We build and service camera aircraft for film crews and surveyors, who want one that carries their own mirrorless camera. We need a hexacopter camera drone, 60 a year.

1. Payload: 0.5 kg of camera and lens. The usual body is 115 x 30 x 66 mm with a lens 64 mm across, a 1/4-20 tripod thread and an ISO 518 shoe. Its widest picture is 75 degrees across and 54 high.
2. Picture: steadied about all three axes. Pan without end, roll 35 degrees each way, tilt from 30 up to straight down.
3. No part of the aircraft in the picture when filming straight ahead at any tilt, or in any direction when aimed 30 degrees or more down.
4. Hover for 12 minutes. Crews own chargers for six-cell, 22.2 V lithium packs with XT90 plugs.
5. Full thrust at least 1.5 times the weight on a nearly empty pack. If one motor stops, it must come down under control.
6. Ready to fly at 4.4 kg, camera and battery included.
7. Blade tips within a 1.5 m circle, to suit our landing mats.
8. Survive a landing at 3 g. On the ground the camera stays 50 mm clear at every working angle.
9. Battery changed without tools. A damaged arm swapped in the field with hand tools and no soldering.
10. Outdoor use in dry weather.
11. Cost: 3,000 euros for parts and labour without the camera, and no more than 3,000 euros of tooling in all.

We have a general machine shop and an electronics bench. Suppliers nearby do castings, mouldings, composites, printing, sheet work, welding, springs, circuit boards and finishing, and we buy standard model-aircraft units.

**Design reasoning**

**What the numbers ask for**

I carry a mass estimate of 5.05 kg, not the 4.4 kg asked for. The bought units with camera and battery already come to 3.4 kg. The weight is then 50 N, or 16.5 N an arm if there are three arms. A 3 g landing puts 149 N on the feet. The feet stand 110 mm ahead of the centre and 305 mm behind it, so in a level landing each rear foot takes 149 x 110 / 415 / 2 = 20 N. I let the rear feet press alone, as when the tail touches first.

Hover needs about 700 W, an estimate to be tested. Twelve minutes take 700 x 0.2 = 140 Wh. A six-cell pack of 8 Ah holds 178 Wh, which leaves a fifth in hand. It weighs 1.1 kg.

**Keeping six propellers out of the picture**

The obvious layout is six arms in a flat ring. With 356 mm propellers and the full 1.5 m circle, its front motors sit 286 mm to each side and 495 mm ahead. From a lens 245 mm ahead of centre, the front blade edges appear 34 degrees to the side and 30 degrees up. That is inside a picture aimed 30 degrees up.

Three arms at 120 degrees, each with a motor above and one below, leave a wide gap ahead. With the motors 465 mm from the centre, the front discs are 449 mm apart. At 30 degrees up the nearest blades lie about 47 degrees to the side of the aim; the picture ends at 37.5. The tip circle is 2 x (465 + 178) = 1,286 mm. The price is the thrust that the lower propeller loses in the upper one's wash.

**Thrust, and one motor lost**

I buy 400 rpm/V outrunners complete and balanced. They give 0.024 N m/A: 0.32 N m for good and 0.53 N m for seconds. An upper rotor needs 0.16 N m in hover and 0.35 N m at full throttle on a spent pack, so full throttle is for short bursts.

I estimate 30 N an arm on a spent pack and 38 N on a fresh one. Three arms give 90 / 50 = 1.8 times the weight at worst. With one motor stopped, half of 38 N is 19 N, more than the 16.5 N needed. On a spent pack half is only 15 N, but a propeller left alone is free of its partner's wash. In hover the upper one bears at least half of 16.5 N at 0.16 N m, so at 0.35 N m it lifts at least 8.25 x 0.35 / 0.16 = 18 N. That leaves under a tenth to spare, on estimates. A test with either motor of an arm stopped must show that the aircraft can still brake its descent; if it can't, the flight controller must land it on a fuller pack, which costs hover time.

The two motors of an arm face opposite ways, so their torques oppose. Each turns so that drag tightens its propeller nut.

**Arms that hold two motors on one axis**

A round tube needs a clamped mount for the motors. A box of flat sheet gives two parallel faces and room for wires, so each arm is two caps and two sides, 33 mm wide, tabbed together and bonded with epoxy.

A moulded carbon shell would spend the tooling money on moulds. Carbon plate 2 mm thick weighs what 1.2 mm aluminium does, but costs far more. The cost aim decides for laser-cut aluminium, deburred and anodised.

At the first cap window, full thrust gives 38 N x 311 mm = 11.8 N m. Over 19.2 mm between the caps that is 615 N, on 23 x 1.2 mm of metal: 22 MPa. The windows can therefore be large.

**A centre that clamps the arms**

Two main plates of 1.5 mm 7075-T6 stand 20.4 mm apart, with the arm roots between them. Two M3 bolts hold each arm, and a milled block inside takes their squeeze. Six speed controllers lie between the plates. The power board hangs under the top plate, and its sockets for the speed controllers face up through it.

The flight controller sits on foam on top. A deck above it carries a mast that lifts the compass away from the heavy currents.

**Legs that leave the view**

Fixed legs would stand in the picture when the camera looks sideways and down. Mine swing back 83 degrees about a crosswise axle. Raised, everything except the gimbal is above the lens, so the view 30 degrees down is clear all round.

The struts and cross tube are one bent 16 x 0.8 mm aluminium tube. Bought carbon tubes form the skids. The joints between them are sintered nylon, which needs no mould at 120 a year. The rubber feet do need one small mould.

**Landing loads kept out of the servo**

Two rear feet at 20 N, 325 mm behind the hinge, make 13 N m. The link acts on a 34 mm lever and takes 380 N. A servo holding that through its gears would wear or strip them. I let the 30 mm crank go 3 degrees past dead centre against a hardened pin. The link then leans 1.5 degrees the other way, so the lever left is 30 x sin 4.5 = 2.4 mm, and the pin holds only 0.9 N m.

The crank runs on its own 20 mm hub in a polymer bush, and the rubber-mounted servo only turns it. Lifting the legs takes at most 0.29 kg x 9.81 x 0.35 m = 1.0 N m at the hinge, about 0.7 N m at the crank. The servo is good for 1.5 N m and stalls at 3.

A drifting landing may put 670 N in the link and about 370 MPa in the bottom plate. Both are estimates to be tested. They rule out 6061-T6, which yields near 275 MPa, and are why the main plates are 7075-T6.

**Steadying the camera**

Three direct-drive gimbal motors avoid gear play. A slip ring gives endless pan, and hollow shafts carry the leads. Encoders limit roll and tilt.

Direct drive needs balance. With 0.5 kg off by 1 mm the torque is 0.005 N m, against 0.12 N m from the smallest motor. The two limbs, 15 x 1 mm square tube each bent once, slide 7 mm each way under their clamps, and the camera slides in its slots.

The gimbal hangs on eight silicone dampers. Four pins catch it after 3 mm if they let go.

**Battery behind, camera in front**

Two bought carbon tubes, 12 x 1 mm, run fore and aft under the body, with the gimbal mount at the front and the battery tray at the back. The heavy ends balance each other about the centre. Slit clamps need no holes in the tubes. Two hook-and-loop straps hold the pack, which slides out backwards.

**Wires and plugs**

The pack feeds an XT90 plug, a current sensor and the power board. Each controller plugs into the board, and each motor into its controller. Phase wires run inside the arms through foam guides, and rubber lines the openings. Four fused regulators supply the rest.

**Building and repairing it**

Soldering is done on the bench. The retracting gear is built as one unit and screwed under the bottom plate, lined up by its axle. Then come speed controllers, arms, top plate with power board, flight controller and radios, rails, legs, gimbal, battery and propellers. An arm comes off with two bolts, two motor plugs and the lead of its lights.

**Check against the brief**

- Camera fit: met; the 115 x 66 mm body stands in a cage 139 mm wide and 87 mm high inside. Payload: not yet shown. The camera and lens fitted weigh 0.4 kg; with 0.5 kg the gimbal must be rebalanced, and whether the camera's 6 mm of travel backward is enough must be worked out for the heaviest lens.
- Pan endless, roll 35 degrees each way, tilt 30 up to 90 down: met. Steadiness: to be tested; I expect a first gimbal mode near 27 Hz.
- Clear picture: met in the directions asked, with the aircraft level. Level shots to the side show blades, and level shots behind show the raised legs and the battery tray.
- Hover of 12 minutes: to be tested; if motor loss calls for landing on a fuller pack, that may cut it short.
- Thrust: 1.8 by estimate, to be tested. Motor loss: to be tested; on a spent pack it may only be able to descend. There 3 x 18 = 54 N must brake a weight of 50 N, with little left for steering.
- Mass of 4.4 kg: missed, at about 5.05 kg. A question to the buyer: is that acceptable? If not, 0.65 kg must come out before release, or 0.75 kg to carry a full 0.5 kg of camera. Made parts, screws and wires weigh only 1.65 kg, so motors and pack must shrink too.
- Tip circle: met, 1,286 mm.
- Landing at 3 g: to be tested. The bottom plate is the weak spot, and only one leg saddle is driven.
- Ground clearance: met, about 63 mm at the worst roll and tilt, before the legs flex.
- Chargers: met, with a six-cell, 22.2 V pack on an XT90 plug.
- Battery without tools, and arm swap without soldering: met. Changing a single motor needs its plug resoldered.
- Dry weather: met; the motors are open and unsealed.
- Cost: not costed. Flat sheet, bar stock and bought motors serve it, and the feet need the only mould. Parts with labour, and tooling, must each be costed against their 3,000 euros before release.

Full throttle on a fresh pack would draw about 95 A, and more while the rotors speed up, through plugs rated at 90 A. This is allowed only briefly. Plugs that overheat beside a lithium pack can start a fire, so I set the flight controller to ease the throttle when the current sensor reads 90 A, at the price of a little thrust on a fresh pack. A spent pack gives only 77 A at full throttle, and five motors on a fresh one draw about 95 x 5 / 6 = 79 A, so the limit leaves the 1.8 and the sums for a lost motor as they are. The motor supply has no fuse, and the battery plug is the only full isolation. A short is left to the pack's own protection, so the pack's maker must confirm that it cuts one off.

No aircraft may be released without the 90 A limit set, or before the motor-loss, hover and 3 g landing tests are passed. The frame stays as drawn until the buyer has answered on mass. The model that follows doesn't yet have any of the cuts in mass, or the landing on a fuller pack that the motor-loss test may call for.

design.py (build123d, millimetres) builds the pieces and their assembly, and ends with product, the parts list, where each made piece names the folder of its shop programs. Its other words: bodies: what moves as one, the first standing still; joins: how the copies of a body hold; joints: a tree, each at 0 in the pose drawn; stops: copies that meet at the end of a range; loops: pins that close a linkage; cables: drawn only; order: each copy with the way it comes from, and how far; show: about six seconds of the product at work; yearly: how many are made in a year; spec: the ratings, loads, sizes and flows of such a product; drives: what moves each axis; tools: tool points with their payload; balances: it walks, flies, swims or balances. Part 1 of 3:

FILE: design.py
"""Y6 camera hexacopter: three lattice arms with coaxial rotors, a retracting undercarriage and a three-axis gimbal.

x is the aircraft's left, y points backward, z up."""
from math import cos, radians, sin, sqrt, tan

from build123d import *


def polar(radius, angle):
    return radius * cos(radians(angle)), radius * sin(radians(angle))


# ---------------------------------------------------------------- stock and threads
SHEET, MAIN_T, PLATE = 1.2, 1.5, 2
MOTOR_PLATE_T, FLOATING_T = 1.5, 1.5
BAR = 6
PITCH = {2.5: 0.45, 3: 0.5, 4: 0.7, 6: 1}
M3, M3_CLEAR, TAP_DEPTH = 3, 3.4, 8
LEAD_IN, SPLIT, REBATE = 0.3, 0.4, 1  # chamfer; half the gap of a split clamp; depth of a locating step
PILLAR_AF = 6
RUBBER_GRIP = 0.4  # by how much a sleeve or grommet is wider than its hole
EDGING_T, EDGING_LIP = 0.8, 1.2  # rubber that lines the ways of the motor and battery wires
PIN_FIT, PRESS, PILOT_PLAY = 0.02, 0.03, 0.05  # tight bores for dowels; oversize of pressed bushes; play of pilots
CLIP_GROOVE_D, CLIP_T, GROOVE_W = 3.2, 0.6, 0.65  # DIN 6799

# ---------------------------------------------------------------- arms
ARM_ANGLES = (210, 330, 90)  # right, left, rear
MOTOR_R = 465
ARM_ROOT, ARM_TIP, CAP_END = 58, 493, 496
ARM_W, ARM_GAP, SIDE_Y = 33, 18, 13.5
LATTICE_PITCH, LATTICE_START, LATTICE_COUNT, LATTICE_SLANT = 33, 121, 11, 25
SIDE_WINDOW, CAP_WINDOW_L, CAP_WINDOWS, ROOT_WINDOW = (28, 10), 24, (10, 12, 14, 16, 18, 20, 20, 20, 20), (40, 18)  # the caps' windows widen toward the tip
TAB_L, TAB_PLAY = 12, 0.3
CAP_TABS = tuple(LATTICE_START + k * LATTICE_PITCH for k in (-1.5, 1.5, 3.5, 5.5, 7.5, 9.5, 11))
CAP_PILLARS = tuple(LATTICE_START + k * LATTICE_PITCH for k in (2.5, 5.5))
WIRE_ENTRY, WIRE_Y, WIRE_SLOT = LATTICE_START + LATTICE_PITCH, 8, (13, 3)  # where the motor wires enter an arm, and their place in it
WIRE_GUIDES = tuple(LATTICE_START + k * LATTICE_PITCH for k in (3.5, 6.5, 8.5))
TIP_PILLARS = ((-23, 0), (22, 8.5), (22, -8.5))  # about the motor's axis
MOTOR_PLATE_W, MOTOR_PLATE_INNER, MOTOR_WAY = 38, -28, (35, 25.4)  # the way in the caps clears the motor's screws and wires
ROOT_BOLTS, ROOT_BLOCK_W = (68, 124), 8
STRIP_START, STRIP_H, STRIP_T, STRIP_Z = 366, 14, 2.5, 1

# ---------------------------------------------------------------- bought outrunner, heights above its mounting face
MOTOR_D, BASE_FOOT_D, BASE_TAPER, BASE_H = 35, 32, 2.5, 5
MOTOR_HOLES = ((12.5, 0), (-12.5, 0), (0, 9.5), (0, -9.5))  # M3 on 25 and 19 centres
VENT_D, VENT_R = 7, 11.5
SHOULDER_D, TUBE_D, TUBE_TOP, RUNNING = 14, 12, 36, 0.05
STATOR_D, STATOR_H, STATOR_Z, COIL_END, TEETH = 28, 20, 14, 2.5, 12
RING_Z, RING_TOP, RING_BORE, AIR_GAP = 8, 40, 33, 0.3
BELL_SPIGOT, BELL_RIM, BELL_TOP, BELL_CROWN_D = 37.5, 45.5, 47.5, 24
BELL_RECESS_D, BELL_HUB_D = 31, 10
BELL_VENT_D, BELL_VENT_R, BELL_VENTS = 5, 12.6, 6
SHAFT_D, SHAFT_FROM, SHAFT_TO, SHAFT_CLIP_D, SHAFT_WAY_D = 4, -2.5, 50, 7, 9
ADAPTER_D, ADAPTER_T, ADAPTER_NECK_D, ADAPTER_SEAT, ADAPTER_BOLT_R, PILOT_DEPTH = 22, 2.5, 11, 11.5, 8, 4
STUD_D, STUD_L, STUD_THREAD = 6, 16, 9.5
WASHER_T = 1.6
CONE_AF, CONE_HEX_H, CONE_H, CONE_TIP_D, CONE_THREAD = 11, 5.5, 14, 3, 9
PROP_D, PROP_PITCH, HUB_D, HUB_H = 356, 119, 18, 7
BLADE = ((6, 13, 5), (20, 17, 4), (40, 28, 3), (65, 34, 2.6), (95, 32, 2.2), (130, 25, 1.8), (160, 17, 1.3), (172, 11, 1), (PROP_D / 2, 4, 0.6))  # radius, chord, thickness
AEROFOIL = ((0.5, 0), (0.42, 0.38), (0.2, 0.68), (-0.1, 0.62), (-0.38, 0.25), (-0.5, -0.08), (-0.38, -0.14), (-0.1, -0.2), (0.2, -0.3), (0.42, -0.26))
BLADE_ANGLES = (100, 15, 134, 118, 95, 177)  # upper and lower rotor of each arm

# ---------------------------------------------------------------- centre, heights above the arms' middle plane
PLATE_Z = ARM_GAP / 2 + SHEET  # inner faces of the main plates
TOP_Z, BOTTOM_Z = PLATE_Z + MAIN_T, -PLATE_Z - MAIN_T  # their outer faces
LOBE_R, LOBE_W, WAIST = 134, 20, (88, 24)
BOTTOM_EDGE = ((94, -103), (106, -84), (126, -50), (132, -8), (95, 68), (80, 86), (20, 134))
CENTRE_PILLAR_R = 54
STACK, SPACER_H, SPACER_D, SPACER_BORE = 45, 4, 7, 3.2  # square of the board's and the deck's holes
BOARD_D, BOARD_T, PAD_R, PAD_PITCH, BATTERY_PADS = 92, 1.6, 40, 5, ((7, -10), (-7, -10))
BATTERY_PAD_D, PAD_D = 4.4, 1.8
PORTS = {"controller": (-9, -27), "servo": (-17, -3), "gimbal": (9, -27), "video": (0, -36)}  # sockets on the board
LIGHT_PORTS = ((7.5, -36), (-7.5, -36), (0, -41.8))  # all of them lie over the bottom plate's way
SUPPLY_PLUG, SUPPLY_BASE, SUPPLY_NOSE, SUPPLY_GRIP = (10.2, 5.2), 4.5, 6, 6  # XT30
PHASE_PLUG, PHASE_NOSE, PHASE_GRIP = (13, 5.2), 6, 9  # MR30
SHROUD = 0.7  # wall of those plugs
ESC, ESC_AT = (50, 24, 9), (80, 32)
WAY_D, WAY_AT = 14, (46, 35)  # cable ways of the top plate, beside each arm
DECK_D, DECK_PILLAR_H = 74, 24
CONTROLLER, FOAM_T = (36, 50, 15), 3
RADIO, RADIO_AT, RADIO_ANGLE = (34, 8, 22), (112, 10), 26
AERIAL_L, AERIAL_SLEEVE, AERIAL_LEAN, AERIAL_TURN = 82, (5, 24), 53, -37
WHIP_D, WHIP_L, WHIP_WAY_D, SMA_AF, SMA_H = 7, 40, 11, 8, 8  # helical aerial of the telemetry radio
WHIP_AT = tuple(Vector(RADIO_AT) + Vector(polar(10, RADIO_ANGLE - 90)))[:2]  # it hangs through the bottom plate, toward the ground
SENSOR, SENSOR_AT = (24, 30, 13), (-11, 33)
SWITCH_AT, SWITCH_D, SWITCH_L, BUZZER_AT, BUZZER = (34, -90), 8, 14, (-34, -90), (12, 9)
FOOT_D, FOOT_T, FOOT_BOLT_R, STEM_D, COLLAR_D, COLLAR_H, FOOT_H = 27, 5, 10, 11, 14, 14, 62
FOOT_BORE, FOOT_BORE_L = 7, 40
MAST_D, MAST_L, MAST_SOCKET = 5, 127, 14
SEAT_D, SEAT_T, SEAT_STEM_D, SEAT_H, SEAT_SOCKET = 30, 2, 10, 14, 10
PUCK_D, PUCK_H = 54, 8

# ---------------------------------------------------------------- rails, battery
RAIL_D, RAIL_WALL, RAIL_X, RAIL_FRONT, RAIL_REAR = 12, 1, 77.5, -234, 196
HANGER_H, HANGER_Y = 42, (-95, 58)
LEAD_D, TIE_W, TIE_T = 5, 3.5, 1  # battery leads and the tie that holds them to a hanger pillar
CLAMP_W, CLAMP_H, CLAMP_BOLT, SLIT = 26, 9, 9.5, 1
RAIL_Z = BOTTOM_Z - HANGER_H - CLAMP_H
TRAY_PILLAR_H, TRAY_CLAMP_Y, TRAY_W, TRAY_FRONT, TRAY_REAR = 50, (76, 186), 148, 68, 248
TRAY_Z = RAIL_Z - CLAMP_H - TRAY_PILLAR_H  # its upper face
BATTERY, BATTERY_Y = (120, 172, 28), 157
BATTERY_LEAD_Y = 232  # the leads leave behind the rear pillars, so that the pack slides out with them
PAD_T = 2
STRAP_W, STRAP_T, STRAP_Y = 20, 1.5, (116, 212)
PLUG, PLUG_AT, PLUG_BOLT, PLUG_FLANGE = (21, 10), (-72, 57), 15, 5  # XT90
LAMP_D, LAMP_Y, LAMP_DROP = 36, 83, 33

# ---------------------------------------------------------------- undercarriage, as (y, z) from the side
HINGE, SWING = (-20, -45), 83
HOLDER_L, HOLDER_ANGLE, HOLDER_T, HOLDER_X = 75, -63, 8, 41.5
SADDLE_W, SADDLE_BOLT, SADDLE_CAP_H = 29, 11, 12
DOWEL_D, DOWEL_L, DOWEL_DEPTH = 5, 26, 6  # through both walls of the bow in the driven saddle
CRANK_R, CRANK_W, LINK_L, LINK_W, LINK_T, LINK_ANGLE, OVER_CENTRE = 30, 11, 60, 10, 4, 10, 3
STOP_D, STOP_L, STOP_R = 4, 16, 18
ROCKER_R = CRANK_R / sin(radians(SWING / 2))
ROCKER_ANGLE = LINK_ANGLE - 90 + SWING / 2
ROCKER_PIN = Vector(HINGE) + Vector(polar(ROCKER_R, ROCKER_ANGLE))
SERVO_AXIS = ROCKER_PIN + Vector(polar(LINK_L - CRANK_R, LINK_ANGLE))
STOP_PIN = SERVO_AXIS + Vector(-STOP_R, -(CRANK_W + STOP_D) / 2).rotate(Axis.Z, LINK_ANGLE + OVER_CENTRE)
CHEEK_X, CHEEK_T, CHEEK_SCREWS, BRACKET_SCREWS = 40, 8, (-24, 28), (-28, -8)  # outer faces of cheek and bracket
SERVO, SERVO_OFFSET, SERVO_HOLES, SERVO_FLANGE = (20, 40, 37.5), 10, (10, 48), (56, 2.5)  # standard servo case
SERVO_TOP, DISC_D, DISC_Z, DISC_T, DISC_BOLT_R = 8, 22, 10, 3.5, 7
EYE_D, EYE_FLANGE_D, EYE_FLANGE_T = 4.6, 7, 1.2  # the servo's rubber mounts
JOURNAL_D, JOURNAL_PLAY, HUB_PILOT, HUB_RECESS, HEAD_SEAT = 20, 0.06, (6, 5), (8, 7), (6, 2.5)  # the crank's hub, and the seats of its screws
CRANK_BUSH_D, CRANK_BUSH_L, CRANK_BUSH_FLANGE_D = 23, 11, 30
AXLE_D, AXLE_PLAY, AXLE_END, BUSH_D, BUSH_FLANGE_D = 5, 0.04, 3, 8, 11
PIN_D, PIN_COLLAR_D, PIN_COLLAR_T, PIN_END, END_PLAY = 5, 8, 1, 2, 0.2
JOURNAL_L = CRANK_BUSH_L + END_PLAY
SERVO_X = HOLDER_X - JOURNAL_L - DISC_T - DISC_Z  # face of the servo's flange
SERVO_SPACER_D, SERVO_SPACER_L = 6, CHEEK_X - CHEEK_T - SERVO_X - EYE_FLANGE_T
BOW_D, BOW_WALL, BOW_BEND_R, BOW_X, SPLAY, STRUT_L = 16, 0.8, 48, 96, 25, 326
SKID_D, SKID_WALL, SKID_TOE, SKID_HEEL = 10, 1, 28, 387
TEE_D, TEE_L, TEE_SLEEVE_D, TEE_SLEEVE_L, TEE_FLOOR, TEE_BOLT, TEE_SEAT = 23, 48, 17, 36, 8, 28, 10
TEE_PLAY = 0.3  # room for the epoxy round strut and skid
BALL_D, BALL_FLOOR = 22, 3

# ---------------------------------------------------------------- gimbal
PAN_Y, PAN_ANGLE, TILT_ANGLE = -170, -16, 15
MOUNT_W, MOUNT_FRONT, MOUNT_REAR, MOUNT_CLAMP_Y = 186, -240, -112, (-206, -118)
DAMPER_H, DAMPER_D, DAMPER_NECK_D, DAMPER_LIP_D = 21, 17, 8, 11
DAMPERS = tuple((sx * x, sy * y) for x, y in ((46, 20), (26, 42)) for sx in (1, -1) for sy in (1, -1))
FLOATING_PLATE = (110, 102)
KEEPERS = tuple((sx * 39, sy * 34) for sx in (1, -1) for sy in (1, -1))  # anti-drop pins
KEEPER_GAP, KEEPER_WAY_D, KEEPER_WASHER_D = 3, 11, 16
SENDER, SENDER_AT = (32, 24, 24), (76, -228)
LIMB, LIMB_WALL, LIMB_CORNER, LIMB_BEND_R, LIMB_END = 15, 1, 2, 45, 22  # square tube, and how far it runs past a motor's axis
LIMB_SLOT, LIMB_BOLTS, LIMB_CLAMP_H = (22, 9), 21, 20  # the slot for the leads lets a limb slide 7 each way for balance
PAN_MOTOR, ROLL_MOTOR, TILT_MOTOR = (42, 38, 13), (54, 26, LIMB_BOLTS / sqrt(2)), (46, 26, 13)  # diameter, length, radius of the rotor's bolts
SPIGOT_D, HOLLOW_D, END_BELL, GROMMET_L = 12, 8, 6, 5
SEAM = 0.6
MOUNT_Z = RAIL_Z - CLAMP_H - SHEET  # underside of the mount plate
PAN_TOP = MOUNT_Z - DAMPER_H - FLOATING_T
PAN_ARM_Z, POST_Y = 112, 105  # from where the pan and roll axes meet to the mounting faces of their stators
ROLL_Z = PAN_TOP - PAN_MOTOR[1] - PAN_ARM_Z
YOKE_Y = POST_Y - ROLL_MOTOR[1] - LIMB
CAGE_X, TILT_Y, CAMERA_SLIDE = -14, -34, 7  # the settings at which roll, pan and tilt balance
CAGE_LEFT, CAGE_RIGHT, CAGE_BOTTOM, CAGE_TOP, CAGE_W = 67, -72, -33, 54, 18
YOKE_X = CAGE_X + CAGE_LEFT + BAR + TILT_MOTOR[1]
JOINT_PITCH, SHELF_T, SHELF_W = 10, 4, 40
CAMERA, CAMERA_X, CAMERA_Y, LENS_X, LENS_D, LENS_L = (115, 30, 66), -12.5, 4, 5, 64, 40
SHOE_W, SHOE_T, SHOE_POST_D, SHOE_FOOT_D = 18.6, 2, 12, 18  # ISO 518 accessory shoe
SHOE_PLAY, SHOE_LEAD_IN = 0.5, 1.5  # between the shoe post and the top bar, until the thumb screw draws them together
TRIPOD_D, KNOB_D, KNOB_H = 6.35, 20, 5  # 1/4-20 UNC
GIMBAL_BOX, GIMBAL_BOX_AT, GIMBAL_BOX_CLAMP_Z, GIMBAL_BOX_THREAD = (58, 54, 17), (100, 65), 48, 7.5  # on the right side of the pan arm, at (y, z)
IMU, IMU_X = (16, 20, 6), 56
CAMERA_TOP = CAGE_BOTTOM + CAMERA[2]
LENS_Y = CAMERA_Y - CAMERA[1] / 2 - 3
ARM_LEVEL = -ROLL_Z + LENS_D / 2 * cos(radians(TILT_ANGLE)) + (LENS_L - 1 - LENS_Y - CAMERA_SLIDE) * sin(radians(TILT_ANGLE))  # the rim of the lens is lowest
UP = (Align.CENTER, Align.CENTER, Align.MIN)
DOWN = (Align.CENTER, Align.CENTER, Align.MAX)


# ================================================================ features that several pieces share
def half_section(*points):
    """A turned outline from (radius, height) points."""
    with BuildSketch(Plane.XZ) as outline:
        Polygon(*points, align=None)
    return outline.sketch


def drill_depth(d, depth):
    return depth + 2 * PITCH[d]


def tapped(depth=TAP_DEPTH, d=M3):
    """A blind tapped hole below z = 0, with its core drilling."""
    core, floor = (d - PITCH[d]) / 2, drill_depth(d, depth)
    with BuildPart() as hole:
        revolve(half_section((0, 0), (d / 2, 0), (d / 2, -depth), (core, -depth), (core, -floor), (0, -floor - core / tan(radians(59)))), Axis.Z)
    return hole.part


def drilled(d, depth):
    """A blind hole below z = 0 that ends in the drill's point, with its lead-in."""
    with BuildPart() as hole:
        revolve(half_section((0, 0), (d / 2 + LEAD_IN, 0), (d / 2, -LEAD_IN), (d / 2, -depth), (0, -depth - d / 2 / tan(radians(59)))), Axis.Z)
    return hole.part


def socket(d, depth):
    """A seat with a flat floor below z = 0, with its lead-in."""
    with BuildPart() as hole:
        revolve(half_section((0, 0), (d / 2 + LEAD_IN, 0), (d / 2, -LEAD_IN), (d / 2, -depth), (0, -depth)), Axis.Z)
    return hole.part


def facing(origin, z_dir, x_dir=None):
    return Plane(origin=origin, x_dir=x_dir, z_dir=z_dir).location


def lattice_window(length, height):
    lean = height / 2 * tan(radians(LATTICE_SLANT))
    with BuildSketch() as window:
        Polygon((-length / 2 + lean, -height / 2), (length / 2 + lean, -height / 2), (length / 2 - lean, height / 2), (-length / 2 - lean, height / 2), align=None)
        fillet(window.vertices(), 2.5)
    return window.sketch


def edging(opening, thickness):
    """A rubber channel round an opening in a sheet that lies on z = 0."""
    with BuildSketch() as lips:
        offset(opening, EDGING_LIP)
    with BuildSketch() as way:
        offset(opening, -EDGING_T)
    with BuildPart() as channel:
        extrude(opening, thickness)
        with BuildSketch(Plane.XY.offset(-EDGING_T), Plane.XY.offset(thickness)):
            add(lips.sketch)
        extrude(amount=EDGING_T)
        with BuildSketch(Plane.XY.offset(-EDGING_T)):
            add(way.sketch)
        extrude(amount=thickness + 2 * EDGING_T, mode=Mode.SUBTRACT)
    return channel.part


def keyed(size, inset=0):
    """The section of a plug; one end is pointed, so that it fits one way only."""
    with BuildSketch() as outline:
        Rectangle(size[0] - 2 * inset, size[1] - 2 * inset)
        chamfer(outline.vertices().group_by(Axis.X)[0], 1.5 - inset / 2)
    return outline.sketch


def lattice_places(first, last):
    return [(LATTICE_START + k * LATTICE_PITCH, 0) for k in range(first, last + 1)]


def round_arms(*points):
    """Points given along one arm, repeated at all three."""
    return [tuple(Vector(p).rotate(Axis.Z, a))[:2] for a in sorted(ARM_ANGLES) for p in points]


def square(pitch):
    return [(sx * pitch / 2, sy * pitch / 2) for sx in (1, -1) for sy in (1, -1)]


def bolt_circle(radius, count=4, start=45):
    return [polar(radius, start + 360 * k / count) for k in range(count)]


def clamp_bolts(stations, sides=(1, -1)):
    return [(s * (RAIL_X + k * CLAMP_BOLT), y) for y in stations for s in (1, -1) for k in sides]


CENTRE_PILLARS = round_arms(polar(CENTRE_PILLAR_R, 60))
FRAME_HOLES = round_arms(*[(r, 0) for r in ROOT_BOLTS]) + CENTRE_PILLARS
CHEEK_HOLES = [(CHEEK_X - CHEEK_T / 2, y) for y in CHEEK_SCREWS] + [(BAR / 2 - CHEEK_X, y) for y in BRACKET_SCREWS]
SERVO_SCREWS = [(sx * SERVO_HOLES[0] / 2, SERVO_OFFSET + sy * SERVO_HOLES[1] / 2) for sx in (1, -1) for sy in (1, -1)]
JOINT_SCREWS = (-JOINT_PITCH / 2, JOINT_PITCH / 2)
TOP_WAYS = round_arms(WAY_AT, (WAY_AT[0], -WAY_AT[1]))
BOTTOM_WAY, BOTTOM_WAY_AT = (46, 49, 8), (0, -21.5)
SUPPLY_PORTS = [Rot(Z=60 * k) * Pos(PAD_R, 0) * Rot(Z=90) for k in range(6)]


# ================================================================ arms
def make_arm_side():
    with BuildPart() as side:
        with BuildSketch():
            with Locations((ARM_ROOT, 0)):
                Rectangle(ARM_TIP - ARM_ROOT, ARM_GAP, align=(Align.MIN, Align.CENTER))
            with Locations(*[(r, 0) for r in CAP_TABS]):
                RectangleRounded(TAB_L, ARM_GAP + 2 * SHEET, 0.5)
            with Locations(*lattice_places(-1, LATTICE_COUNT - 1)):
                add(lattice_window(*SIDE_WINDOW), mode=Mode.SUBTRACT)
        extrude(amount=SHEET)
    return side.part


def make_arm_cap():
    with BuildPart() as cap:
        with BuildSketch():
            with Locations((ARM_ROOT, 0)):
                RectangleRounded(CAP_END - ARM_ROOT, ARM_W, 2, align=(Align.MIN, Align.CENTER))
            for place, width in zip(lattice_places(1, len(CAP_WINDOWS)), CAP_WINDOWS):
                with Locations(place):
                    add(lattice_window(CAP_WINDOW_L, width), mode=Mode.SUBTRACT)
            with Locations((sum(ROOT_BOLTS) / 2, 0)):
                RectangleRounded(*ROOT_WINDOW, 4, mode=Mode.SUBTRACT)
            with Locations(*[(r, s * SIDE_Y) for r in CAP_TABS for s in (1, -1)]):
                Rectangle(TAB_L + TAB_PLAY, SHEET + TAB_PLAY, mode=Mode.SUBTRACT)
            with Locations((ARM_TIP - SHEET / 2, 0)):
                Rectangle(SHEET + TAB_PLAY, TAB_L + TAB_PLAY, mode=Mode.SUBTRACT)
            with Locations(*[(r, 0) for r in ROOT_BOLTS + CAP_PILLARS]):
                Circle(M3_CLEAR / 2, mode=Mode.SUBTRACT)
            with Locations((MOTOR_R, 0)):
                SlotOverall(*MOTOR_WAY, mode=Mode.SUBTRACT)
                with Locations(*TIP_PILLARS):
                    Circle(M3_CLEAR / 2, mode=Mode.SUBTRACT)
        extrude(amount=SHEET)
    return cap.part


def make_motor_plate():
    """Lies on the arm's cap; three screws clamp both to the pillars."""
    with BuildPart() as plate:
        with BuildSketch() as outline:
            edge = ((MOTOR_PLATE_INNER, 6), (-12, MOTOR_PLATE_W / 2), (12, MOTOR_PLATE_W / 2), (CAP_END - MOTOR_R - 4, SIDE_Y))
            Polygon(*[(x, -y) for x, y in edge], *edge[::-1], align=None)
            fillet(outline.vertices(), 3)
            with Locations(*MOTOR_HOLES, *TIP_PILLARS):
                Circle(M3_CLEAR / 2, mode=Mode.SUBTRACT)
            with Locations(*bolt_circle(VENT_R)):
                Circle(VENT_D / 2, mode=Mode.SUBTRACT)
            Circle(SHAFT_WAY_D / 2, mode=Mode.SUBTRACT)
        extrude(amount=MOTOR_PLATE_T)
    return plate.part


def make_wire_guide():
    """A foam bulkhead that keeps the wires from rubbing inside the arm."""
    with BuildPart() as guide:
        with BuildSketch():
            RectangleRounded(2 * SIDE_Y - SHEET, ARM_GAP, 1)
            with Locations((WIRE_Y, 0), (-WIRE_Y, 0)):
                SlotOverall(*WIRE_SLOT, rotation=90, mode=Mode.SUBTRACT)
        extrude(amount=FOAM_T)
    return guide.part


def make_arm_edging():
    return edging(lattice_window(*SIDE_WINDOW), SHEET)


def make_arm_end():
    with BuildPart() as end:
        with BuildSketch():
            Rectangle(2 * SIDE_Y - SHEET - TAB_PLAY, ARM_GAP)
            RectangleRounded(TAB_L, ARM_GAP + 2 * SHEET, 0.5)
        extrude(amount=SHEET)
    return end.part


def make_root_block():
    """Takes the squeeze of the two root bolts; the wires pass on both sides."""
    span = ROOT_BOLTS[1] - ROOT_BOLTS[0]
    with BuildPart() as block:
        with BuildSketch():
            RectangleRounded(span + ROOT_BLOCK_W, ARM_GAP, 0.5)
            RectangleRounded(span - ROOT_BLOCK_W, ARM_GAP - 5, 4, mode=Mode.SUBTRACT)
        extrude(amount=BAR)
        with Locations(*[facing((s * span / 2, ARM_GAP / 2, BAR / 2), (0, 1, 0)) for s in (1, -1)]):
            Hole(M3_CLEAR / 2)
    return block.part


def pillar(length):
    """Hexagon bar, tapped M3 at both ends."""
    with BuildPart() as post:
        with BuildSketch():
            RegularPolygon(PILLAR_AF / 2, 6, major_radius=False)
        extrude(amount=length)
        with Locations(facing((0, 0, length), (0, 0, 1)), facing((0, 0, 0), (0, 0, -1))):
            add(tapped(), mode=Mode.SUBTRACT)
    return post.part


def make_arm_pillar():
    return pillar(ARM_GAP)


def make_light_strip():
    with BuildPart() as strip:
        with BuildSketch() as plan:
            with Locations((STRIP_START, 0)):
                Rectangle(ARM_TIP + STRIP_T - STRIP_START, 2 * (SIDE_Y + STRIP_T) + SHEET, align=(Align.MIN, Align.CENTER))
            fillet(plan.vertices().group_by(Axis.X)[-1], STRIP_T)
            with Locations((STRIP_START, 0)):
                Rectangle(ARM_TIP - STRIP_START, 2 * SIDE_Y + SHEET, align=(Align.MIN, Align.CENTER), mode=Mode.SUBTRACT)
        extrude(amount=STRIP_H / 2, both=True)
    return strip.part


# ================================================================ motors and propellers
def make_motor_base():
    """Flange and bearing tube of the bought motor; its bearings are left out"""
    bore = SHAFT_D / 2 + RUNNING
    with BuildPart() as base:
        revolve(half_section((bore, 0), (BASE_FOOT_D / 2, 0), (MOTOR_D / 2, BASE_TAPER), (MOTOR_D / 2, BASE_H), (SHOULDER_D / 2, BASE_H), (SHOULDER_D / 2, STATOR_Z),
                             (TUBE_D / 2, STATOR_Z), (TUBE_D / 2, TUBE_TOP), (bore, TUBE_TOP)), Axis.Z)
        with Locations(*MOTOR_HOLES):
            Cylinder(M3 / 2, BASE_H, align=UP, mode=Mode.SUBTRACT)
        with Locations(*bolt_circle(VENT_R)):
            Cylinder(VENT_D / 2, BASE_H, align=UP, mode=Mode.SUBTRACT)
    return base.part


def make_lead_sleeve():
    """Keeps the phase wires off the edges of vent and plate."""
    return tube(VENT_D + RUBBER_GRIP, 0.8, BASE_H + MOTOR_PLATE_T + 1)


def stator_core(d, height, bore):
    """A stack of laminations: twelve teeth with pole shoes."""
    with BuildPart() as core:
        with BuildSketch():
            Circle(d / 2)
            Circle(d / 2 - 1, mode=Mode.SUBTRACT)
            with PolarLocations(d / 2, TEETH, 180 / TEETH):
                Rectangle(4, 1.6, mode=Mode.SUBTRACT)
            with PolarLocations(0, TEETH):
                Rectangle(d / 2 - 0.5, d / 14, align=(Align.MIN, Align.CENTER))
            Circle(d * 0.29 - 0.5)
            Circle(bore / 2, mode=Mode.SUBTRACT)
        extrude(amount=height)
    return core.part


def stator_coils(d, height):
    """A coil round each tooth, and the ring of wires that joins them."""
    inner, outer = d * 0.29, d / 2 - 1.4
    with BuildPart() as coils:
        with Locations((0, 0, height / 2)):
            with PolarLocations((inner + outer) / 2, TEETH):
                Box(outer - inner, d / 7.5, height + 2 * COIL_END)
                Box(outer - inner, d / 14, height, mode=Mode.SUBTRACT)
        revolve(half_section((inner + 0.5, 0.3 - COIL_END), (outer - 1, 0.3 - COIL_END), (outer - 1, -1), (inner + 0.5, -1)), Axis.Z)
    return coils.part


def make_stator_core():
    return stator_core(STATOR_D, STATOR_H, TUBE_D)


def make_stator_coils():
    return stator_coils(STATOR_D, STATOR_H)


def make_flux_ring():
    """The steel can of the bought motor; its magnets are drawn as one band"""
    can, magnets = RING_BORE / 2, STATOR_D / 2 + AIR_GAP
    with BuildPart() as ring:
        revolve(half_section((can, RING_Z), (MOTOR_D / 2, RING_Z), (MOTOR_D / 2, RING_TOP), (can, RING_TOP), (can, STATOR_Z + STATOR_H), (magnets, STATOR_Z + STATOR_H),
                             (magnets, STATOR_Z), (can, STATOR_Z)), Axis.Z)
    return ring.part


def make_bell():
    """The vented end of the bought motor's rotor, with its shaft and the shaft's clip."""
    shaft, clip, hub = SHAFT_D / 2, SHAFT_CLIP_D / 2, TUBE_TOP + RUNNING
    with BuildPart() as bell:
        revolve(half_section((0, SHAFT_FROM), (shaft, SHAFT_FROM), (shaft, -GROOVE_W), (clip, -GROOVE_W), (clip, -RUNNING), (shaft, -RUNNING), (shaft, hub), (BELL_HUB_D / 2, hub),
                             (BELL_HUB_D / 2, RING_TOP), (BELL_RECESS_D / 2, RING_TOP), (BELL_RECESS_D / 2, BELL_SPIGOT), (RING_BORE / 2, BELL_SPIGOT), (RING_BORE / 2, RING_TOP),
                             (MOTOR_D / 2, RING_TOP), (MOTOR_D / 2, BELL_RIM), (BELL_CROWN_D / 2, BELL_TOP), (shaft, BELL_TOP), (shaft, SHAFT_TO), (0, SHAFT_TO)), Axis.Z)
        with Locations(*[(*p, RING_TOP) for p in bolt_circle(BELL_VENT_R, BELL_VENTS, 30)]):
            Cylinder(BELL_VENT_D / 2, BELL_TOP - RING_TOP, align=UP, mode=Mode.SUBTRACT)
        with Locations(*[(*p, RING_TOP) for p in bolt_circle(ADAPTER_BOLT_R)]):
            Cylinder(2.5 / 2, BELL_TOP - RING_TOP, align=UP, mode=Mode.SUBTRACT)
    return bell.part


STUD_TOP = ADAPTER_SEAT + STUD_L
ADAPTER_OUTLINE = ((STUD_D / 2 - 0.7, STUD_TOP), (STUD_D / 2, STUD_TOP - 0.7), (STUD_D / 2, ADAPTER_SEAT), (ADAPTER_NECK_D / 2, ADAPTER_SEAT), (ADAPTER_NECK_D / 2, ADAPTER_T), (ADAPTER_D / 2, ADAPTER_T), (ADAPTER_D / 2, 0))


def make_prop_adapter():
    with BuildPart() as adapter:
        revolve(half_section((0, STUD_TOP), *ADAPTER_OUTLINE, (0, 0)), Axis.Z)
        with Locations(facing((0, 0, 0), (0, 0, -1))):  # centres on the end of the motor shaft
            add(drilled(SHAFT_D + PILOT_PLAY, PILOT_DEPTH), mode=Mode.SUBTRACT)
        with Locations(*bolt_circle(ADAPTER_BOLT_R)):
            Cylinder(2.7 / 2, ADAPTER_T, align=UP, mode=Mode.SUBTRACT)
    return adapter.part


CONE_D, CONE_R = CONE_AF - 0.4, 16  # the nut's nose: its foot, and the radius of its flank


def make_cone_nut():
    with BuildPart() as nut:
        with BuildSketch():
            RegularPolygon(CONE_AF / 2, 6, major_radius=False)
        extrude(amount=CONE_HEX_H)
        with BuildSketch(Plane.XZ):
            with BuildLine():
                RadiusArc((CONE_D / 2, CONE_HEX_H), (CONE_TIP_D / 2, CONE_H), -CONE_R)
                Polyline((CONE_TIP_D / 2, CONE_H), (0, CONE_H), (0, CONE_HEX_H), (CONE_D / 2, CONE_HEX_H))
            make_face()
        revolve(axis=Axis.Z)
        with Locations(facing((0, 0, 0), (0, 0, -1))):
            add(tapped(CONE_THREAD, STUD_D), mode=Mode.SUBTRACT)
    return nut.part


def propeller(hand):
    """Two twisted blades that lift when they turn anticlockwise (hand 1) or clockwise (hand -1), seen from above."""
    with BuildPart() as blade:
        for radius, chord, thickness in BLADE:
            twist = min(Vector(2 * 3.14 * radius, PROP_PITCH).get_angle(Vector(1, 0)), radius, 22)
            with BuildSketch(Plane.YZ.offset(radius)):
                with BuildLine():
                    Spline(*[Vector(hand * u * chord, v * thickness).rotate(Axis.Z, hand * twist) for u, v in AEROFOIL], periodic=True)
                make_face()
        loft()
    with BuildPart() as prop:
        Cylinder(HUB_D / 2, HUB_H)
        with PolarLocations(0, 2):
            add(blade.part)
        Hole(STUD_D / 2 + 0.05)
    return prop.part


def make_upper_propeller():
    return propeller(1)


def make_lower_propeller():
    return propeller(-1)


# ================================================================ centre
def make_top_plate():
    with BuildPart() as plate:
        with BuildSketch() as outline:
            Polygon(*round_arms((WAIST[0], -WAIST[1]), (LOBE_R, -LOBE_W), (LOBE_R, LOBE_W), WAIST), align=None)
            fillet(outline.vertices(), 6)
            with Locations(*FRAME_HOLES, *square(STACK)):
                Circle(M3_CLEAR / 2, mode=Mode.SUBTRACT)
            with Locations(*TOP_WAYS):
                Circle(WAY_D / 2, mode=Mode.SUBTRACT)
            with Locations(*SUPPLY_PORTS):  # the speed controllers are plugged in from above
                RectangleRounded(SUPPLY_PLUG[0] + 3, SUPPLY_PLUG[1] + 3, 2, mode=Mode.SUBTRACT)
            with PolarLocations(sum(ROOT_BOLTS) / 2, 3, ARM_ANGLES[2]):
                RectangleRounded(*ROOT_WINDOW, 4, mode=Mode.SUBTRACT)
            RectangleRounded(CONTROLLER[0] - 18, CONTROLLER[1] - 18, 3, mode=Mode.SUBTRACT)
        extrude(amount=MAIN_T)
    return plate.part


def make_bottom_plate():
    with BuildPart() as plate:
        with BuildSketch() as outline:
            Polygon(*BOTTOM_EDGE, *[(-x, y) for x, y in BOTTOM_EDGE[::-1]], align=None)
            fillet(outline.vertices(), 6)
            with Locations(*FRAME_HOLES, *CHEEK_HOLES, *clamp_bolts(HANGER_Y)):
                Circle(M3_CLEAR / 2, mode=Mode.SUBTRACT)
            with Locations(BOTTOM_WAY_AT):
                RectangleRounded(*BOTTOM_WAY, mode=Mode.SUBTRACT)
            with Locations((77, 26), (-77, 26)):
                Circle(20, mode=Mode.SUBTRACT)
            with Locations((0, -80)):
                SlotOverall(44, 32, mode=Mode.SUBTRACT)
            with Locations((0, 53)):
                SlotOverall(34, 16, mode=Mode.SUBTRACT)
            with Locations((62, 77), (-62, 77), (116, -32), (-116, -32), (53, -2), (-53, -2)):
                Circle(8, mode=Mode.SUBTRACT)
            with Locations((17, 24)):
                SlotOverall(30, 18, rotation=90, mode=Mode.SUBTRACT)
            with Locations(SWITCH_AT):
                Circle(SWITCH_D / 2 + 0.15, mode=Mode.SUBTRACT)
            with Locations(WHIP_AT):
                Circle(WHIP_WAY_D / 2, mode=Mode.SUBTRACT)
            with PolarLocations(0, 3, ARM_ANGLES[2]):
                with Locations((sum(ROOT_BOLTS) / 2, 0)):
                    RectangleRounded(*ROOT_WINDOW, 4, mode=Mode.SUBTRACT)
                with Locations(ESC_AT, (ESC_AT[0], -ESC_AT[1])):  # air for the speed controllers
                    SlotOverall(40, 13, mode=Mode.SUBTRACT)
        extrude(amount=MAIN_T)
    return plate.part


def make_plate_edging():
    return edging(RectangleRounded(*BOTTOM_WAY), MAIN_T)


def make_plate_grommet():
    return edging(Circle(WAY_D / 2), MAIN_T)


def make_centre_pillar():
    return pillar(2 * PLATE_Z)


def make_deck_pillar():
    return pillar(DECK_PILLAR_H)


def make_deck():
    with BuildPart() as deck:
        with BuildSketch():
            Circle(DECK_D / 2)
            with Locations(*square(STACK), *bolt_circle(FOOT_BOLT_R, 3, 90)):
                Circle(M3_CLEAR / 2, mode=Mode.SUBTRACT)
            with PolarLocations(25, 4):
                SlotOverall(28, 14, rotation=90, mode=Mode.SUBTRACT)
        extrude(amount=PLATE)
    return deck.part


def make_power_board():
    with BuildPart() as board:
        with BuildSketch():
            Circle(BOARD_D / 2)
            with Locations(*square(STACK)):
                Circle(1.6, mode=Mode.SUBTRACT)
            with Locations(*BATTERY_PADS):
                Circle(BATTERY_PAD_D / 2, mode=Mode.SUBTRACT)
            with PolarLocations(PAD_R, 6):
                with GridLocations(0, PAD_PITCH, 1, 2):
                    Circle(PAD_D / 2, mode=Mode.SUBTRACT)
        extrude(amount=BOARD_T)
    return board.part


def make_board_spacer():
    with BuildPart() as spacer:
        Cylinder(SPACER_D / 2, SPACER_H, align=UP)
        Hole(SPACER_BORE / 2)
    return spacer.part


def make_foam_pad():
    with BuildPart() as pad:
        with BuildSketch():
            RectangleRounded(CONTROLLER[0] - 2, CONTROLLER[1] - 2, 3)
            RectangleRounded(CONTROLLER[0] - 18, CONTROLLER[1] - 18, 3, mode=Mode.SUBTRACT)
        extrude(amount=FOAM_T)
    return pad.part


def case(size, radius=2):
    """The rounded case of a bought unit, standing on z = 0."""
    with BuildPart() as box:
        Box(*size, align=UP)
        fillet(box.edges().filter_by(Axis.Z), radius)
        chamfer(box.edges().group_by(Axis.Z)[-1], radius / 3)
    return box.part


def make_flight_controller():
    with BuildPart() as unit:
        add(case(CONTROLLER, 3))
        with Locations(*[(s * CONTROLLER[0] / 2, 0, CONTROLLER[2] / 2) for s in (1, -1)]):  # rows of keyed sockets
            Box(3, 36, 6, mode=Mode.SUBTRACT)
        with Locations(*[(0, s * CONTROLLER[1] / 2, CONTROLLER[2] / 2) for s in (1, -1)]):
            Box(26, 3, 6, mode=Mode.SUBTRACT)
    return unit.part


def make_speed_controller():
    with BuildPart() as esc:
        Box(*ESC, align=UP)
        fillet(esc.edges().filter_by(Axis.X), 2.5)
        with BuildSketch(Plane((ESC[0] / 2, 0, ESC[2] / 2), x_dir=(0, 1, 0), z_dir=(1, 0, 0))):  # socket for the motor's plug
            add(keyed(PHASE_PLUG, SHROUD))
        extrude(amount=-PHASE_NOSE - 0.5, mode=Mode.SUBTRACT)
    return esc.part


def make_phase_plug():
    with BuildPart() as plug:
        extrude(keyed(PHASE_PLUG), PHASE_GRIP)
        extrude(keyed(PHASE_PLUG, SHROUD - PRESS / 2), -PHASE_NOSE)
    return plug.part


def make_supply_socket():
    """Stands on the back of the power board, in which its two pins are soldered."""
    with BuildPart() as body:
        extrude(keyed(SUPPLY_PLUG), SUPPLY_BASE)
        extrude(keyed(SUPPLY_PLUG, SHROUD - PRESS / 2), SUPPLY_BASE + SUPPLY_NOSE)
        with GridLocations(PAD_PITCH, 0, 2, 1):
            Cylinder(PAD_D / 2 - 0.05, BOARD_T + 1, align=DOWN)
    return body.part


def make_supply_plug():
    with BuildPart() as plug:
        extrude(keyed(SUPPLY_PLUG), SUPPLY_NOSE + SUPPLY_GRIP)
        extrude(keyed(SUPPLY_PLUG, SHROUD), SUPPLY_NOSE + 0.5, mode=Mode.SUBTRACT)
    return plug.part


def make_power_sensor():
    with BuildPart() as sensor:
        add(case(SENSOR, 1))
        with BuildSketch(Plane((0, SENSOR[1] / 2, SENSOR[2] / 2), x_dir=(1, 0, 0), z_dir=(0, -1, 0))):  # XT90 socket for the power board's leads
            RectangleRounded(PLUG[0] - 2.6, PLUG[1] - 2.6, 1)
        extrude(amount=10, mode=Mode.SUBTRACT)
    return sensor.part


def make_telemetry_aerial():
    with BuildPart() as whip:
        with BuildSketch():
            RegularPolygon(SMA_AF / 2, 6, major_radius=False)
        extrude(amount=SMA_H)
        revolve(half_section((0, SMA_H), (WHIP_D / 2, SMA_H), (WHIP_D / 2 - 0.7, SMA_H + WHIP_L - 1.5), (WHIP_D / 2 - 2, SMA_H + WHIP_L), (0, SMA_H + WHIP_L)), Axis.Z)
    return whip.part


def make_aerial():
    """A whisker of coaxial cable that ends in a sleeve dipole."""
    with BuildPart() as aerial:
        Cylinder(2, 4, align=UP)
        with Locations(Pos(0, 0, 2) * Rot(Y=AERIAL_LEAN)):
            Cylinder(0.9, AERIAL_L + 16, align=UP)
            with Locations((0, 0, AERIAL_L)):
                Cylinder(AERIAL_SLEEVE[0] / 2, AERIAL_SLEEVE[1], align=DOWN)
    return aerial.part


def make_buzzer():
    with BuildPart() as buzzer:
        Cylinder(BUZZER[0] / 2, BUZZER[1], align=UP)
        with Locations((0, 0, BUZZER[1])):
            Hole(1, 2)
    return buzzer.part


def make_safety_switch():
    with BuildPart() as switch:
        revolve(half_section((0, -SWITCH_L), (SWITCH_D / 2, -SWITCH_L), (SWITCH_D / 2, 0), (6, 0), (6, 1.5), (5, 2.5), (3, 2.5), (3, 5), (0, 5)), Axis.Z)
    return switch.part


def make_mast_foot():
    collar = FOOT_H - COLLAR_H
    with BuildPart() as foot:
        revolve(half_section((0, 0), (FOOT_D / 2, 0), (FOOT_D / 2, FOOT_T), (STEM_D / 2, FOOT_T), (STEM_D / 2, collar), (COLLAR_D / 2, collar),
                             (COLLAR_D / 2, FOOT_H - 1), (COLLAR_D / 2 - 1, FOOT_H), (0, FOOT_H)), Axis.Z)
        with Locations((0, 0, FOOT_H)):
            add(drilled(MAST_D + PILOT_PLAY, MAST_SOCKET), mode=Mode.SUBTRACT)
        with Locations(facing((0, 0, 0), (0, 0, -1))):
            add(drilled(FOOT_BORE, FOOT_BORE_L), mode=Mode.SUBTRACT)
        with Locations(*bolt_circle(FOOT_BOLT_R, 3, 90)):
            Cylinder(M3 / 2, FOOT_T, align=UP, mode=Mode.SUBTRACT)
        with Locations(facing((0, 0, FOOT_H - COLLAR_H / 2), (1, 0, 0))):
            Cylinder(M3 / 2, COLLAR_D / 2, align=UP, mode=Mode.SUBTRACT)
    return foot.part


def tube(d, wall, length):
    with BuildPart() as stock:
        Cylinder(d / 2, length, align=UP)
        Hole(d / 2 - wall)
    return stock.part


def make_mast():
    with BuildPart() as mast:
        Cylinder(MAST_D / 2, MAST_L, align=UP)
    return mast.part


SEAT_OUTLINE = ((SEAT_STEM_D / 2 - 1, 0), (SEAT_STEM_D / 2, 1), (SEAT_STEM_D / 2, SEAT_H - SEAT_T - 3), (SEAT_D / 2, SEAT_H - SEAT_T), (SEAT_D / 2, SEAT_H))


def make_antenna_seat():
    with BuildPart() as seat:
        revolve(half_section((0, 0), *SEAT_OUTLINE, (0, SEAT_H)), Axis.Z)
        with Locations(facing((0, 0, 0), (0, 0, -1))):
            add(drilled(MAST_D + PILOT_PLAY, SEAT_SOCKET), mode=Mode.SUBTRACT)
    return seat.part


def make_antenna():
    with BuildPart() as puck:
        revolve(half_section((0, 0), (PUCK_D / 2 - 3, 0), (PUCK_D / 2, 2), (PUCK_D / 2, 4), (PUCK_D / 2 - 8, PUCK_H - 1), (0, PUCK_H)), Axis.Z)
        with BuildSketch(Plane.XY.offset(1.5)):  # the pointer that faces forward
            Polygon((-6, 4 - PUCK_D / 2), (-1.5, -15 - PUCK_D / 2), (1.5, -15 - PUCK_D / 2), (6, 4 - PUCK_D / 2), align=None)
        extrude(amount=3)
    return puck.part


# ================================================================ rails and battery
def make_rail():
    return tube(RAIL_D, RAIL_WALL, RAIL_REAR - RAIL_FRONT)


def make_rail_plug():
    """Its ribs are drawn as one shank, pressed flat by the tube"""
    bore = RAIL_D / 2 - RAIL_WALL + PRESS
    with BuildPart() as plug:
        revolve(half_section((0, 1.5), (RAIL_D / 2 - 1, 1.5), (RAIL_D / 2, 0.5), (RAIL_D / 2, 0), (bore, 0), (bore, -7), (bore - 0.6, -8), (bore - 1.2, -8), (bore - 1.2, 0), (0, 0)), Axis.Z)
    return plug.part


TIED_X = PILLAR_AF / 2 + LEAD_D / 2 + 0.8


def make_cable_tie():
    """Drawn round a pillar at its origin and the two battery leads beside it."""
    with BuildPart() as tie:
        with BuildSketch() as bundle:
            half = (PILLAR_AF / 2, LEAD_D + 0.3)
            Polygon((-half[0] / cos(radians(30)), 0), (-half[0] * tan(radians(30)), -half[0]), (TIED_X - 1, -half[1]), (TIED_X + LEAD_D / 2, -half[1]), (TIED_X + LEAD_D / 2, half[1]),
                    (TIED_X - 1, half[1]), (-half[0] * tan(radians(30)), half[0]), align=None)
            fillet(bundle.vertices().filter_by(lambda v: v.X > 0), LEAD_D / 2 - 0.3)
            room = bundle.face()
            offset(amount=TIE_T)
            with Locations((TIED_X + LEAD_D / 2, 0)):
                Rectangle(4, 4, align=(Align.MIN, Align.CENTER))
            add(room, mode=Mode.SUBTRACT)
        extrude(amount=TIE_W)
    return tie.part


def make_rail_clamp():
    """A slit collar; the bolt on the slit side draws it shut on the rail."""
    with BuildPart() as clamp:
        with BuildSketch():
            RectangleRounded(CLAMP_W, 2 * CLAMP_H, 0.5)
            Circle(RAIL_D / 2, mode=Mode.SUBTRACT)
            Rectangle(CLAMP_W, SLIT, align=(Align.MIN, Align.CENTER), mode=Mode.SUBTRACT)
        extrude(amount=BAR)
        with Locations(*[facing((s * CLAMP_BOLT, CLAMP_H, BAR / 2), (0, 1, 0)) for s in (1, -1)]):
            Hole(M3_CLEAR / 2)
    return clamp.part


def make_hanger_pillar():
    return pillar(HANGER_H)


def make_tray_pillar():
    return pillar(TRAY_PILLAR_H)


PLUG_SCREWS = [(PLUG_AT[0] + s * PLUG_BOLT, PLUG_AT[1]) for s in (1, -1)]


def make_battery_tray():
    half, ear = TRAY_W / 2, PLUG_BOLT + 6
    with BuildPart() as tray:
        with BuildSketch() as outline:
            Polygon((half, TRAY_FRONT), (half, TRAY_REAR - 40), (half - 8, TRAY_REAR), (8 - half, TRAY_REAR), (-half, TRAY_REAR - 40), (-half, TRAY_FRONT + 16), (PLUG_AT[0] - ear, TRAY_FRONT - 4),
                    (PLUG_AT[0] - ear, PLUG_AT[1] - 9), (PLUG_AT[0] + ear, PLUG_AT[1] - 9), (PLUG_AT[0] + ear + 14, TRAY_FRONT), align=None)
            fillet(outline.vertices(), 4)
            with Locations(*clamp_bolts(TRAY_CLAMP_Y, (-1,)), *PLUG_SCREWS):
                Circle(M3_CLEAR / 2, mode=Mode.SUBTRACT)
            with Locations(PLUG_AT):
                RectangleRounded(PLUG[0] + 0.4, PLUG[1] + 0.4, 2, mode=Mode.SUBTRACT)
            with Locations(*[(s * (BATTERY[0] + STRAP_T) / 2, y) for y in STRAP_Y for s in (1, -1)]):
                SlotOverall(STRAP_W + 5, 3.5, rotation=90, mode=Mode.SUBTRACT)
            with Locations((0, 168)):
                with GridLocations(26, 0, 4, 1):
                    SlotOverall(140, 20, rotation=90, mode=Mode.SUBTRACT)
            with Locations((38, LAMP_Y + 2), (-38, LAMP_Y + 2)):
                SlotOverall(40, 17, mode=Mode.SUBTRACT)
            with Locations((61, 154), (-61, 154)):
                SlotOverall(42, 14, rotation=90, mode=Mode.SUBTRACT)
        extrude(amount=SHEET)
    return tray.part


def make_battery_pad():
    """Keeps the soft pack off the metal."""
    with BuildPart() as pad:
        with BuildSketch():
            RectangleRounded(BATTERY[0] - 1, BATTERY[1], 4)
        extrude(amount=PAD_T)
    return pad.part


def make_battery():
    with BuildPart() as pack:
        Box(*BATTERY, align=UP)
        fillet(pack.edges(), 3)
    return pack.part


def make_strap():
    height = BATTERY[2] + PAD_T + SHEET
    with BuildPart() as strap:
        with BuildSketch(Plane.XZ) as loop:
            with Locations((0, height / 2 - SHEET)):
                RectangleRounded(BATTERY[0] + 2 * STRAP_T, height + 2 * STRAP_T, 2.5)
                RectangleRounded(BATTERY[0], height, 1, mode=Mode.SUBTRACT)
        extrude(amount=STRAP_W / 2, both=True)
    return strap.part


def make_battery_socket():
    with BuildPart() as body:
        with BuildSketch():
            RectangleRounded(2 * PLUG_BOLT + 8, PLUG[1] + 2, 3)
            with Locations((PLUG_BOLT, 0), (-PLUG_BOLT, 0)):
                Circle(M3 / 2, mode=Mode.SUBTRACT)
        extrude(amount=PLUG_FLANGE)
        with BuildSketch(Plane.XY.offset(-12)):
            RectangleRounded(*PLUG, 2)
        extrude(amount=22)
        with BuildSketch(Plane.XY.offset(-12)):
            RectangleRounded(PLUG[0] - 2.6, PLUG[1] - 2.6, 1)
        extrude(amount=10, mode=Mode.SUBTRACT)
    return body.part


def make_battery_plug():
    with BuildPart() as plug:
        with BuildSketch(Plane.XY.offset(-12)):
            RectangleRounded(*PLUG, 2)
        extrude(amount=-12)
        with BuildSketch(Plane.XY.offset(-12)):
            RectangleRounded(PLUG[0] - 2.6 + PRESS, PLUG[1] - 2.6 + PRESS, 1)
        extrude(amount=9.5)
    return plug.part


def make_status_lamp():
    with BuildPart() as lamp:
        revolve(half_section((0, 0), (12, 0), (12, -5), (7, -8), (7, -LAMP_DROP), (0, -LAMP_DROP)), Axis.Z)
        with Locations((0, 0, -LAMP_DROP)):
            Sphere(LAMP_D / 2)
    return lamp.part


# ================================================================ undercarriage
def make_servo_cheek():
    """A truss that carries the hinge axle, the crank's bearing and stop, and the servo; drawn as (y, z) of the aircraft."""
    (hy, hz), ay, az, (front, rear) = HINGE, SERVO_AXIS.X, SERVO_AXIS.Y, CHEEK_SCREWS
    with BuildPart() as cheek:
        with BuildSketch() as outline:
            Polygon((front - 4.5, BOTTOM_Z), (hy - 7, hz - 4), (ay - 22, az - 7), (ay - 19, az - 18), (ay + 9, az - 18), (ay + 15, az - 6), (ay + 15, az + 6), (ay + 9, az + 14),
                    (ay + 9, az + 37), (rear + 4.5, BOTTOM_Z - 6), (rear + 4.5, BOTTOM_Z), (rear - 6, BOTTOM_Z), (hy + 2, hz + 7), (front + 4.5, BOTTOM_Z), align=None)
            fillet(outline.vertices().filter_by(lambda v: v.Y < BOTTOM_Z - 1), 3)
            with BuildSketch(mode=Mode.SUBTRACT) as window:
                Polygon((hy + 5, hz + 3), (ay - 16, az + 1), (ay - 10, az + 12), (ay + 4, az + 16), (ay + 4, az + 29), (ay - 9, az + 29), (ay - 9, az + 41), (rear - 8, BOTTOM_Z - 8), align=None)
                fillet(window.vertices(), 3)
            with Locations(SERVO_AXIS):
                Circle(CRANK_BUSH_D / 2, mode=Mode.SUBTRACT)
            with Locations(HINGE):
                Circle(AXLE_D / 2, mode=Mode.SUBTRACT)
            with Locations(STOP_PIN):
                Circle((STOP_D - PIN_FIT) / 2, mode=Mode.SUBTRACT)
            with Locations(*[SERVO_AXIS + Vector(p) for p in SERVO_SCREWS]):
                Circle(M3 / 2, mode=Mode.SUBTRACT)
        extrude(amount=CHEEK_T)
        with Locations(*[facing((y, BOTTOM_Z, CHEEK_T / 2), (0, 1, 0)) for y in CHEEK_SCREWS]):
            add(tapped(), mode=Mode.SUBTRACT)
    return cheek.part

def make_hinge_bracket():
    with BuildPart() as bracket:
        with BuildSketch() as outline:
            Polygon((BRACKET_SCREWS[0] - 5, BOTTOM_Z), (HINGE[0] - 6, HINGE[1] - 6), (HINGE[0] + 6, HINGE[1] - 6), (BRACKET_SCREWS[1] + 7, BOTTOM_Z), align=None)
            fillet(outline.vertices(), 2.5)
            with Locations(HINGE):
                Circle(AXLE_D / 2, mode=Mode.SUBTRACT)
            with Locations((HINGE[0] + 1.5, BOTTOM_Z - 15)):
                SlotOverall(21, 9, rotation=88, mode=Mode.SUBTRACT)
        extrude(amount=BAR)
        with Locations(*[facing((y, BOTTOM_Z, BAR / 2), (0, 1, 0)) for y in BRACKET_SCREWS]):
            add(tapped(), mode=Mode.SUBTRACT)
    return bracket.part


ROCKER_EYE = polar(ROCKER_R, ROCKER_ANGLE - HOLDER_ANGLE)


def make_leg_holder():
    """Hangs on the axle at its origin and carries the bow in a saddle; the link pulls at its ear."""
    face, (ex, ey) = HOLDER_L - SPLIT, ROCKER_EYE
    with BuildPart() as holder:
        with BuildSketch() as outline:
            Polygon((-7, -6.5), (4, -6.5), (face - 24, -7), (face - 12, -SADDLE_W / 2), (face, -SADDLE_W / 2), (face, SADDLE_W / 2), (face - 12, SADDLE_W / 2),
                    (ex + 1, ey + 7), (-7, 4), align=None)
            fillet(outline.vertices().filter_by(lambda v: v.X < face - 1), 4.5)
            with BuildSketch(mode=Mode.SUBTRACT) as window:
                Polygon((-2, -2), (face - 19, -2), (face - 19, ey - 7), (ex - 9, ey - 5), align=None)
                fillet(window.vertices(), 3)
            with Locations((HOLDER_L, 0)):
                Circle(BOW_D / 2, mode=Mode.SUBTRACT)
            Circle(BUSH_D / 2, mode=Mode.SUBTRACT)
            with Locations(ROCKER_EYE):
                Circle(PIN_D / 2, mode=Mode.SUBTRACT)
        extrude(amount=HOLDER_T)
        with Locations(*[facing((face, s * SADDLE_BOLT, HOLDER_T / 2), (1, 0, 0)) for s in (1, -1)]):
            add(tapped(), mode=Mode.SUBTRACT)
        with Locations(facing((HOLDER_L - BOW_D / 2 - DOWEL_DEPTH, 0, HOLDER_T / 2), (1, 0, 0))):
            Cylinder((DOWEL_D - PIN_FIT) / 2, DOWEL_DEPTH + 1, align=UP, mode=Mode.SUBTRACT)
            with Locations((0, 0, 1)):  # the drill goes deeper than the reamer
                add(drilled(DOWEL_D - 0.2, 2), mode=Mode.SUBTRACT)
    return holder.part


def make_saddle_cap():
    with BuildPart() as cap:
        with BuildSketch() as outline:
            with Locations((0, SPLIT)):
                Rectangle(SADDLE_W, SADDLE_CAP_H - SPLIT, align=(Align.CENTER, Align.MIN))
            fillet(outline.vertices(), 0.5)
            Circle(BOW_D / 2, mode=Mode.SUBTRACT)
        extrude(amount=HOLDER_T)
        with Locations(*[facing((s * SADDLE_BOLT, SADDLE_CAP_H, HOLDER_T / 2), (0, 1, 0)) for s in (1, -1)]):
            Hole(M3_CLEAR / 2)
        with Locations(facing((0, SADDLE_CAP_H, HOLDER_T / 2), (0, 1, 0))):
            Hole((DOWEL_D + PIN_FIT) / 2)
    return cap.part


BUSH_FLANGE_T = HOLDER_X - CHEEK_X - END_PLAY
AXLE_GROOVE = HOLDER_X + HOLDER_T + 0.3  # the bushes locate the holders; the clips only keep the axle in
BUSH_R = (BUSH_D + PRESS) / 2
BUSH_OUTLINE = ((BUSH_R - LEAD_IN, HOLDER_T), (BUSH_R, HOLDER_T - LEAD_IN), (BUSH_R, 0), (BUSH_FLANGE_D / 2, 0), (BUSH_FLANGE_D / 2, -BUSH_FLANGE_T))


def make_hinge_bush():
    with BuildPart() as bush:
        revolve(half_section((AXLE_D / 2, HOLDER_T - LEAD_IN), (AXLE_D / 2 + LEAD_IN, HOLDER_T), *BUSH_OUTLINE, (AXLE_D / 2, -BUSH_FLANGE_T)), Axis.Z)
    return bush.part


def make_hinge_axle():
    r, end = (AXLE_D - AXLE_PLAY) / 2, AXLE_GROOVE + AXLE_END
    with BuildPart() as axle:
        revolve(half_section((0, 0), (r, 0), (r, AXLE_GROOVE), (CLIP_GROOVE_D / 2, AXLE_GROOVE), (CLIP_GROOVE_D / 2, AXLE_GROOVE + GROOVE_W), (r, AXLE_GROOVE + GROOVE_W),
                             (r, end - LEAD_IN), (r - LEAD_IN, end), (0, end)), Axis.Z)
        mirror(about=Plane.XY)
    return axle.part


CRANK_SCREWS = [(s * DISC_BOLT_R, 0) for s in (1, -1)]


def make_crank():
    """As thick as the leg holder, so that the link lies flat on both; it passes over the sunk screws."""
    with BuildPart() as crank:
        with BuildSketch():
            with Locations(((CRANK_R - DISC_BOLT_R) / 2, 0)):
                SlotCenterToCenter(CRANK_R + DISC_BOLT_R, CRANK_W)
            Circle(HUB_PILOT[0] / 2, mode=Mode.SUBTRACT)
            with Locations((CRANK_R, 0)):
                Circle(PIN_D / 2, mode=Mode.SUBTRACT)
        extrude(amount=HOLDER_T)
        with Locations(*[(*p, HOLDER_T) for p in CRANK_SCREWS]):
            CounterBoreHole(M3_CLEAR / 2, HEAD_SEAT[0] / 2, HEAD_SEAT[1])
    return crank.part


PILOT_R, JOURNAL_R = (HUB_PILOT[0] - PIN_FIT) / 2, (JOURNAL_D - JOURNAL_PLAY) / 2
HUB_OUTLINE = ((PILOT_R - LEAD_IN, HUB_PILOT[1]), (PILOT_R, HUB_PILOT[1] - LEAD_IN), (PILOT_R, 0), (JOURNAL_R, 0), (JOURNAL_R, -JOURNAL_L))


def make_crank_hub():
    """Runs in the cheek's bush and takes the link's force; the servo's horn only turns it."""
    with BuildPart() as hub:
        revolve(half_section((0, HUB_PILOT[1]), *HUB_OUTLINE[:-1], (JOURNAL_R, LEAD_IN - JOURNAL_L), (JOURNAL_R - LEAD_IN, -JOURNAL_L), (0, -JOURNAL_L)), Axis.Z)
        with Locations(facing((0, 0, -JOURNAL_L), (0, 0, -1))):  # room for the horn's own screw
            add(drilled(*HUB_RECESS), mode=Mode.SUBTRACT)
        with Locations(*CRANK_SCREWS):
            Hole(M3_CLEAR / 2)
    return hub.part


def make_crank_bush():
    """z = 0 is the cheek's outer face."""
    flange, seat = HOLDER_X - CHEEK_X, (CRANK_BUSH_D + PRESS) / 2
    end = flange - CRANK_BUSH_L
    with BuildPart() as bush:
        revolve(half_section((JOURNAL_D / 2, end), (seat - LEAD_IN, end), (seat, end + LEAD_IN), (seat, 0), (CRANK_BUSH_FLANGE_D / 2, 0), (CRANK_BUSH_FLANGE_D / 2, flange - END_PLAY / 2),
                             (JOURNAL_D / 2, flange - END_PLAY / 2)), Axis.Z)
    return bush.part
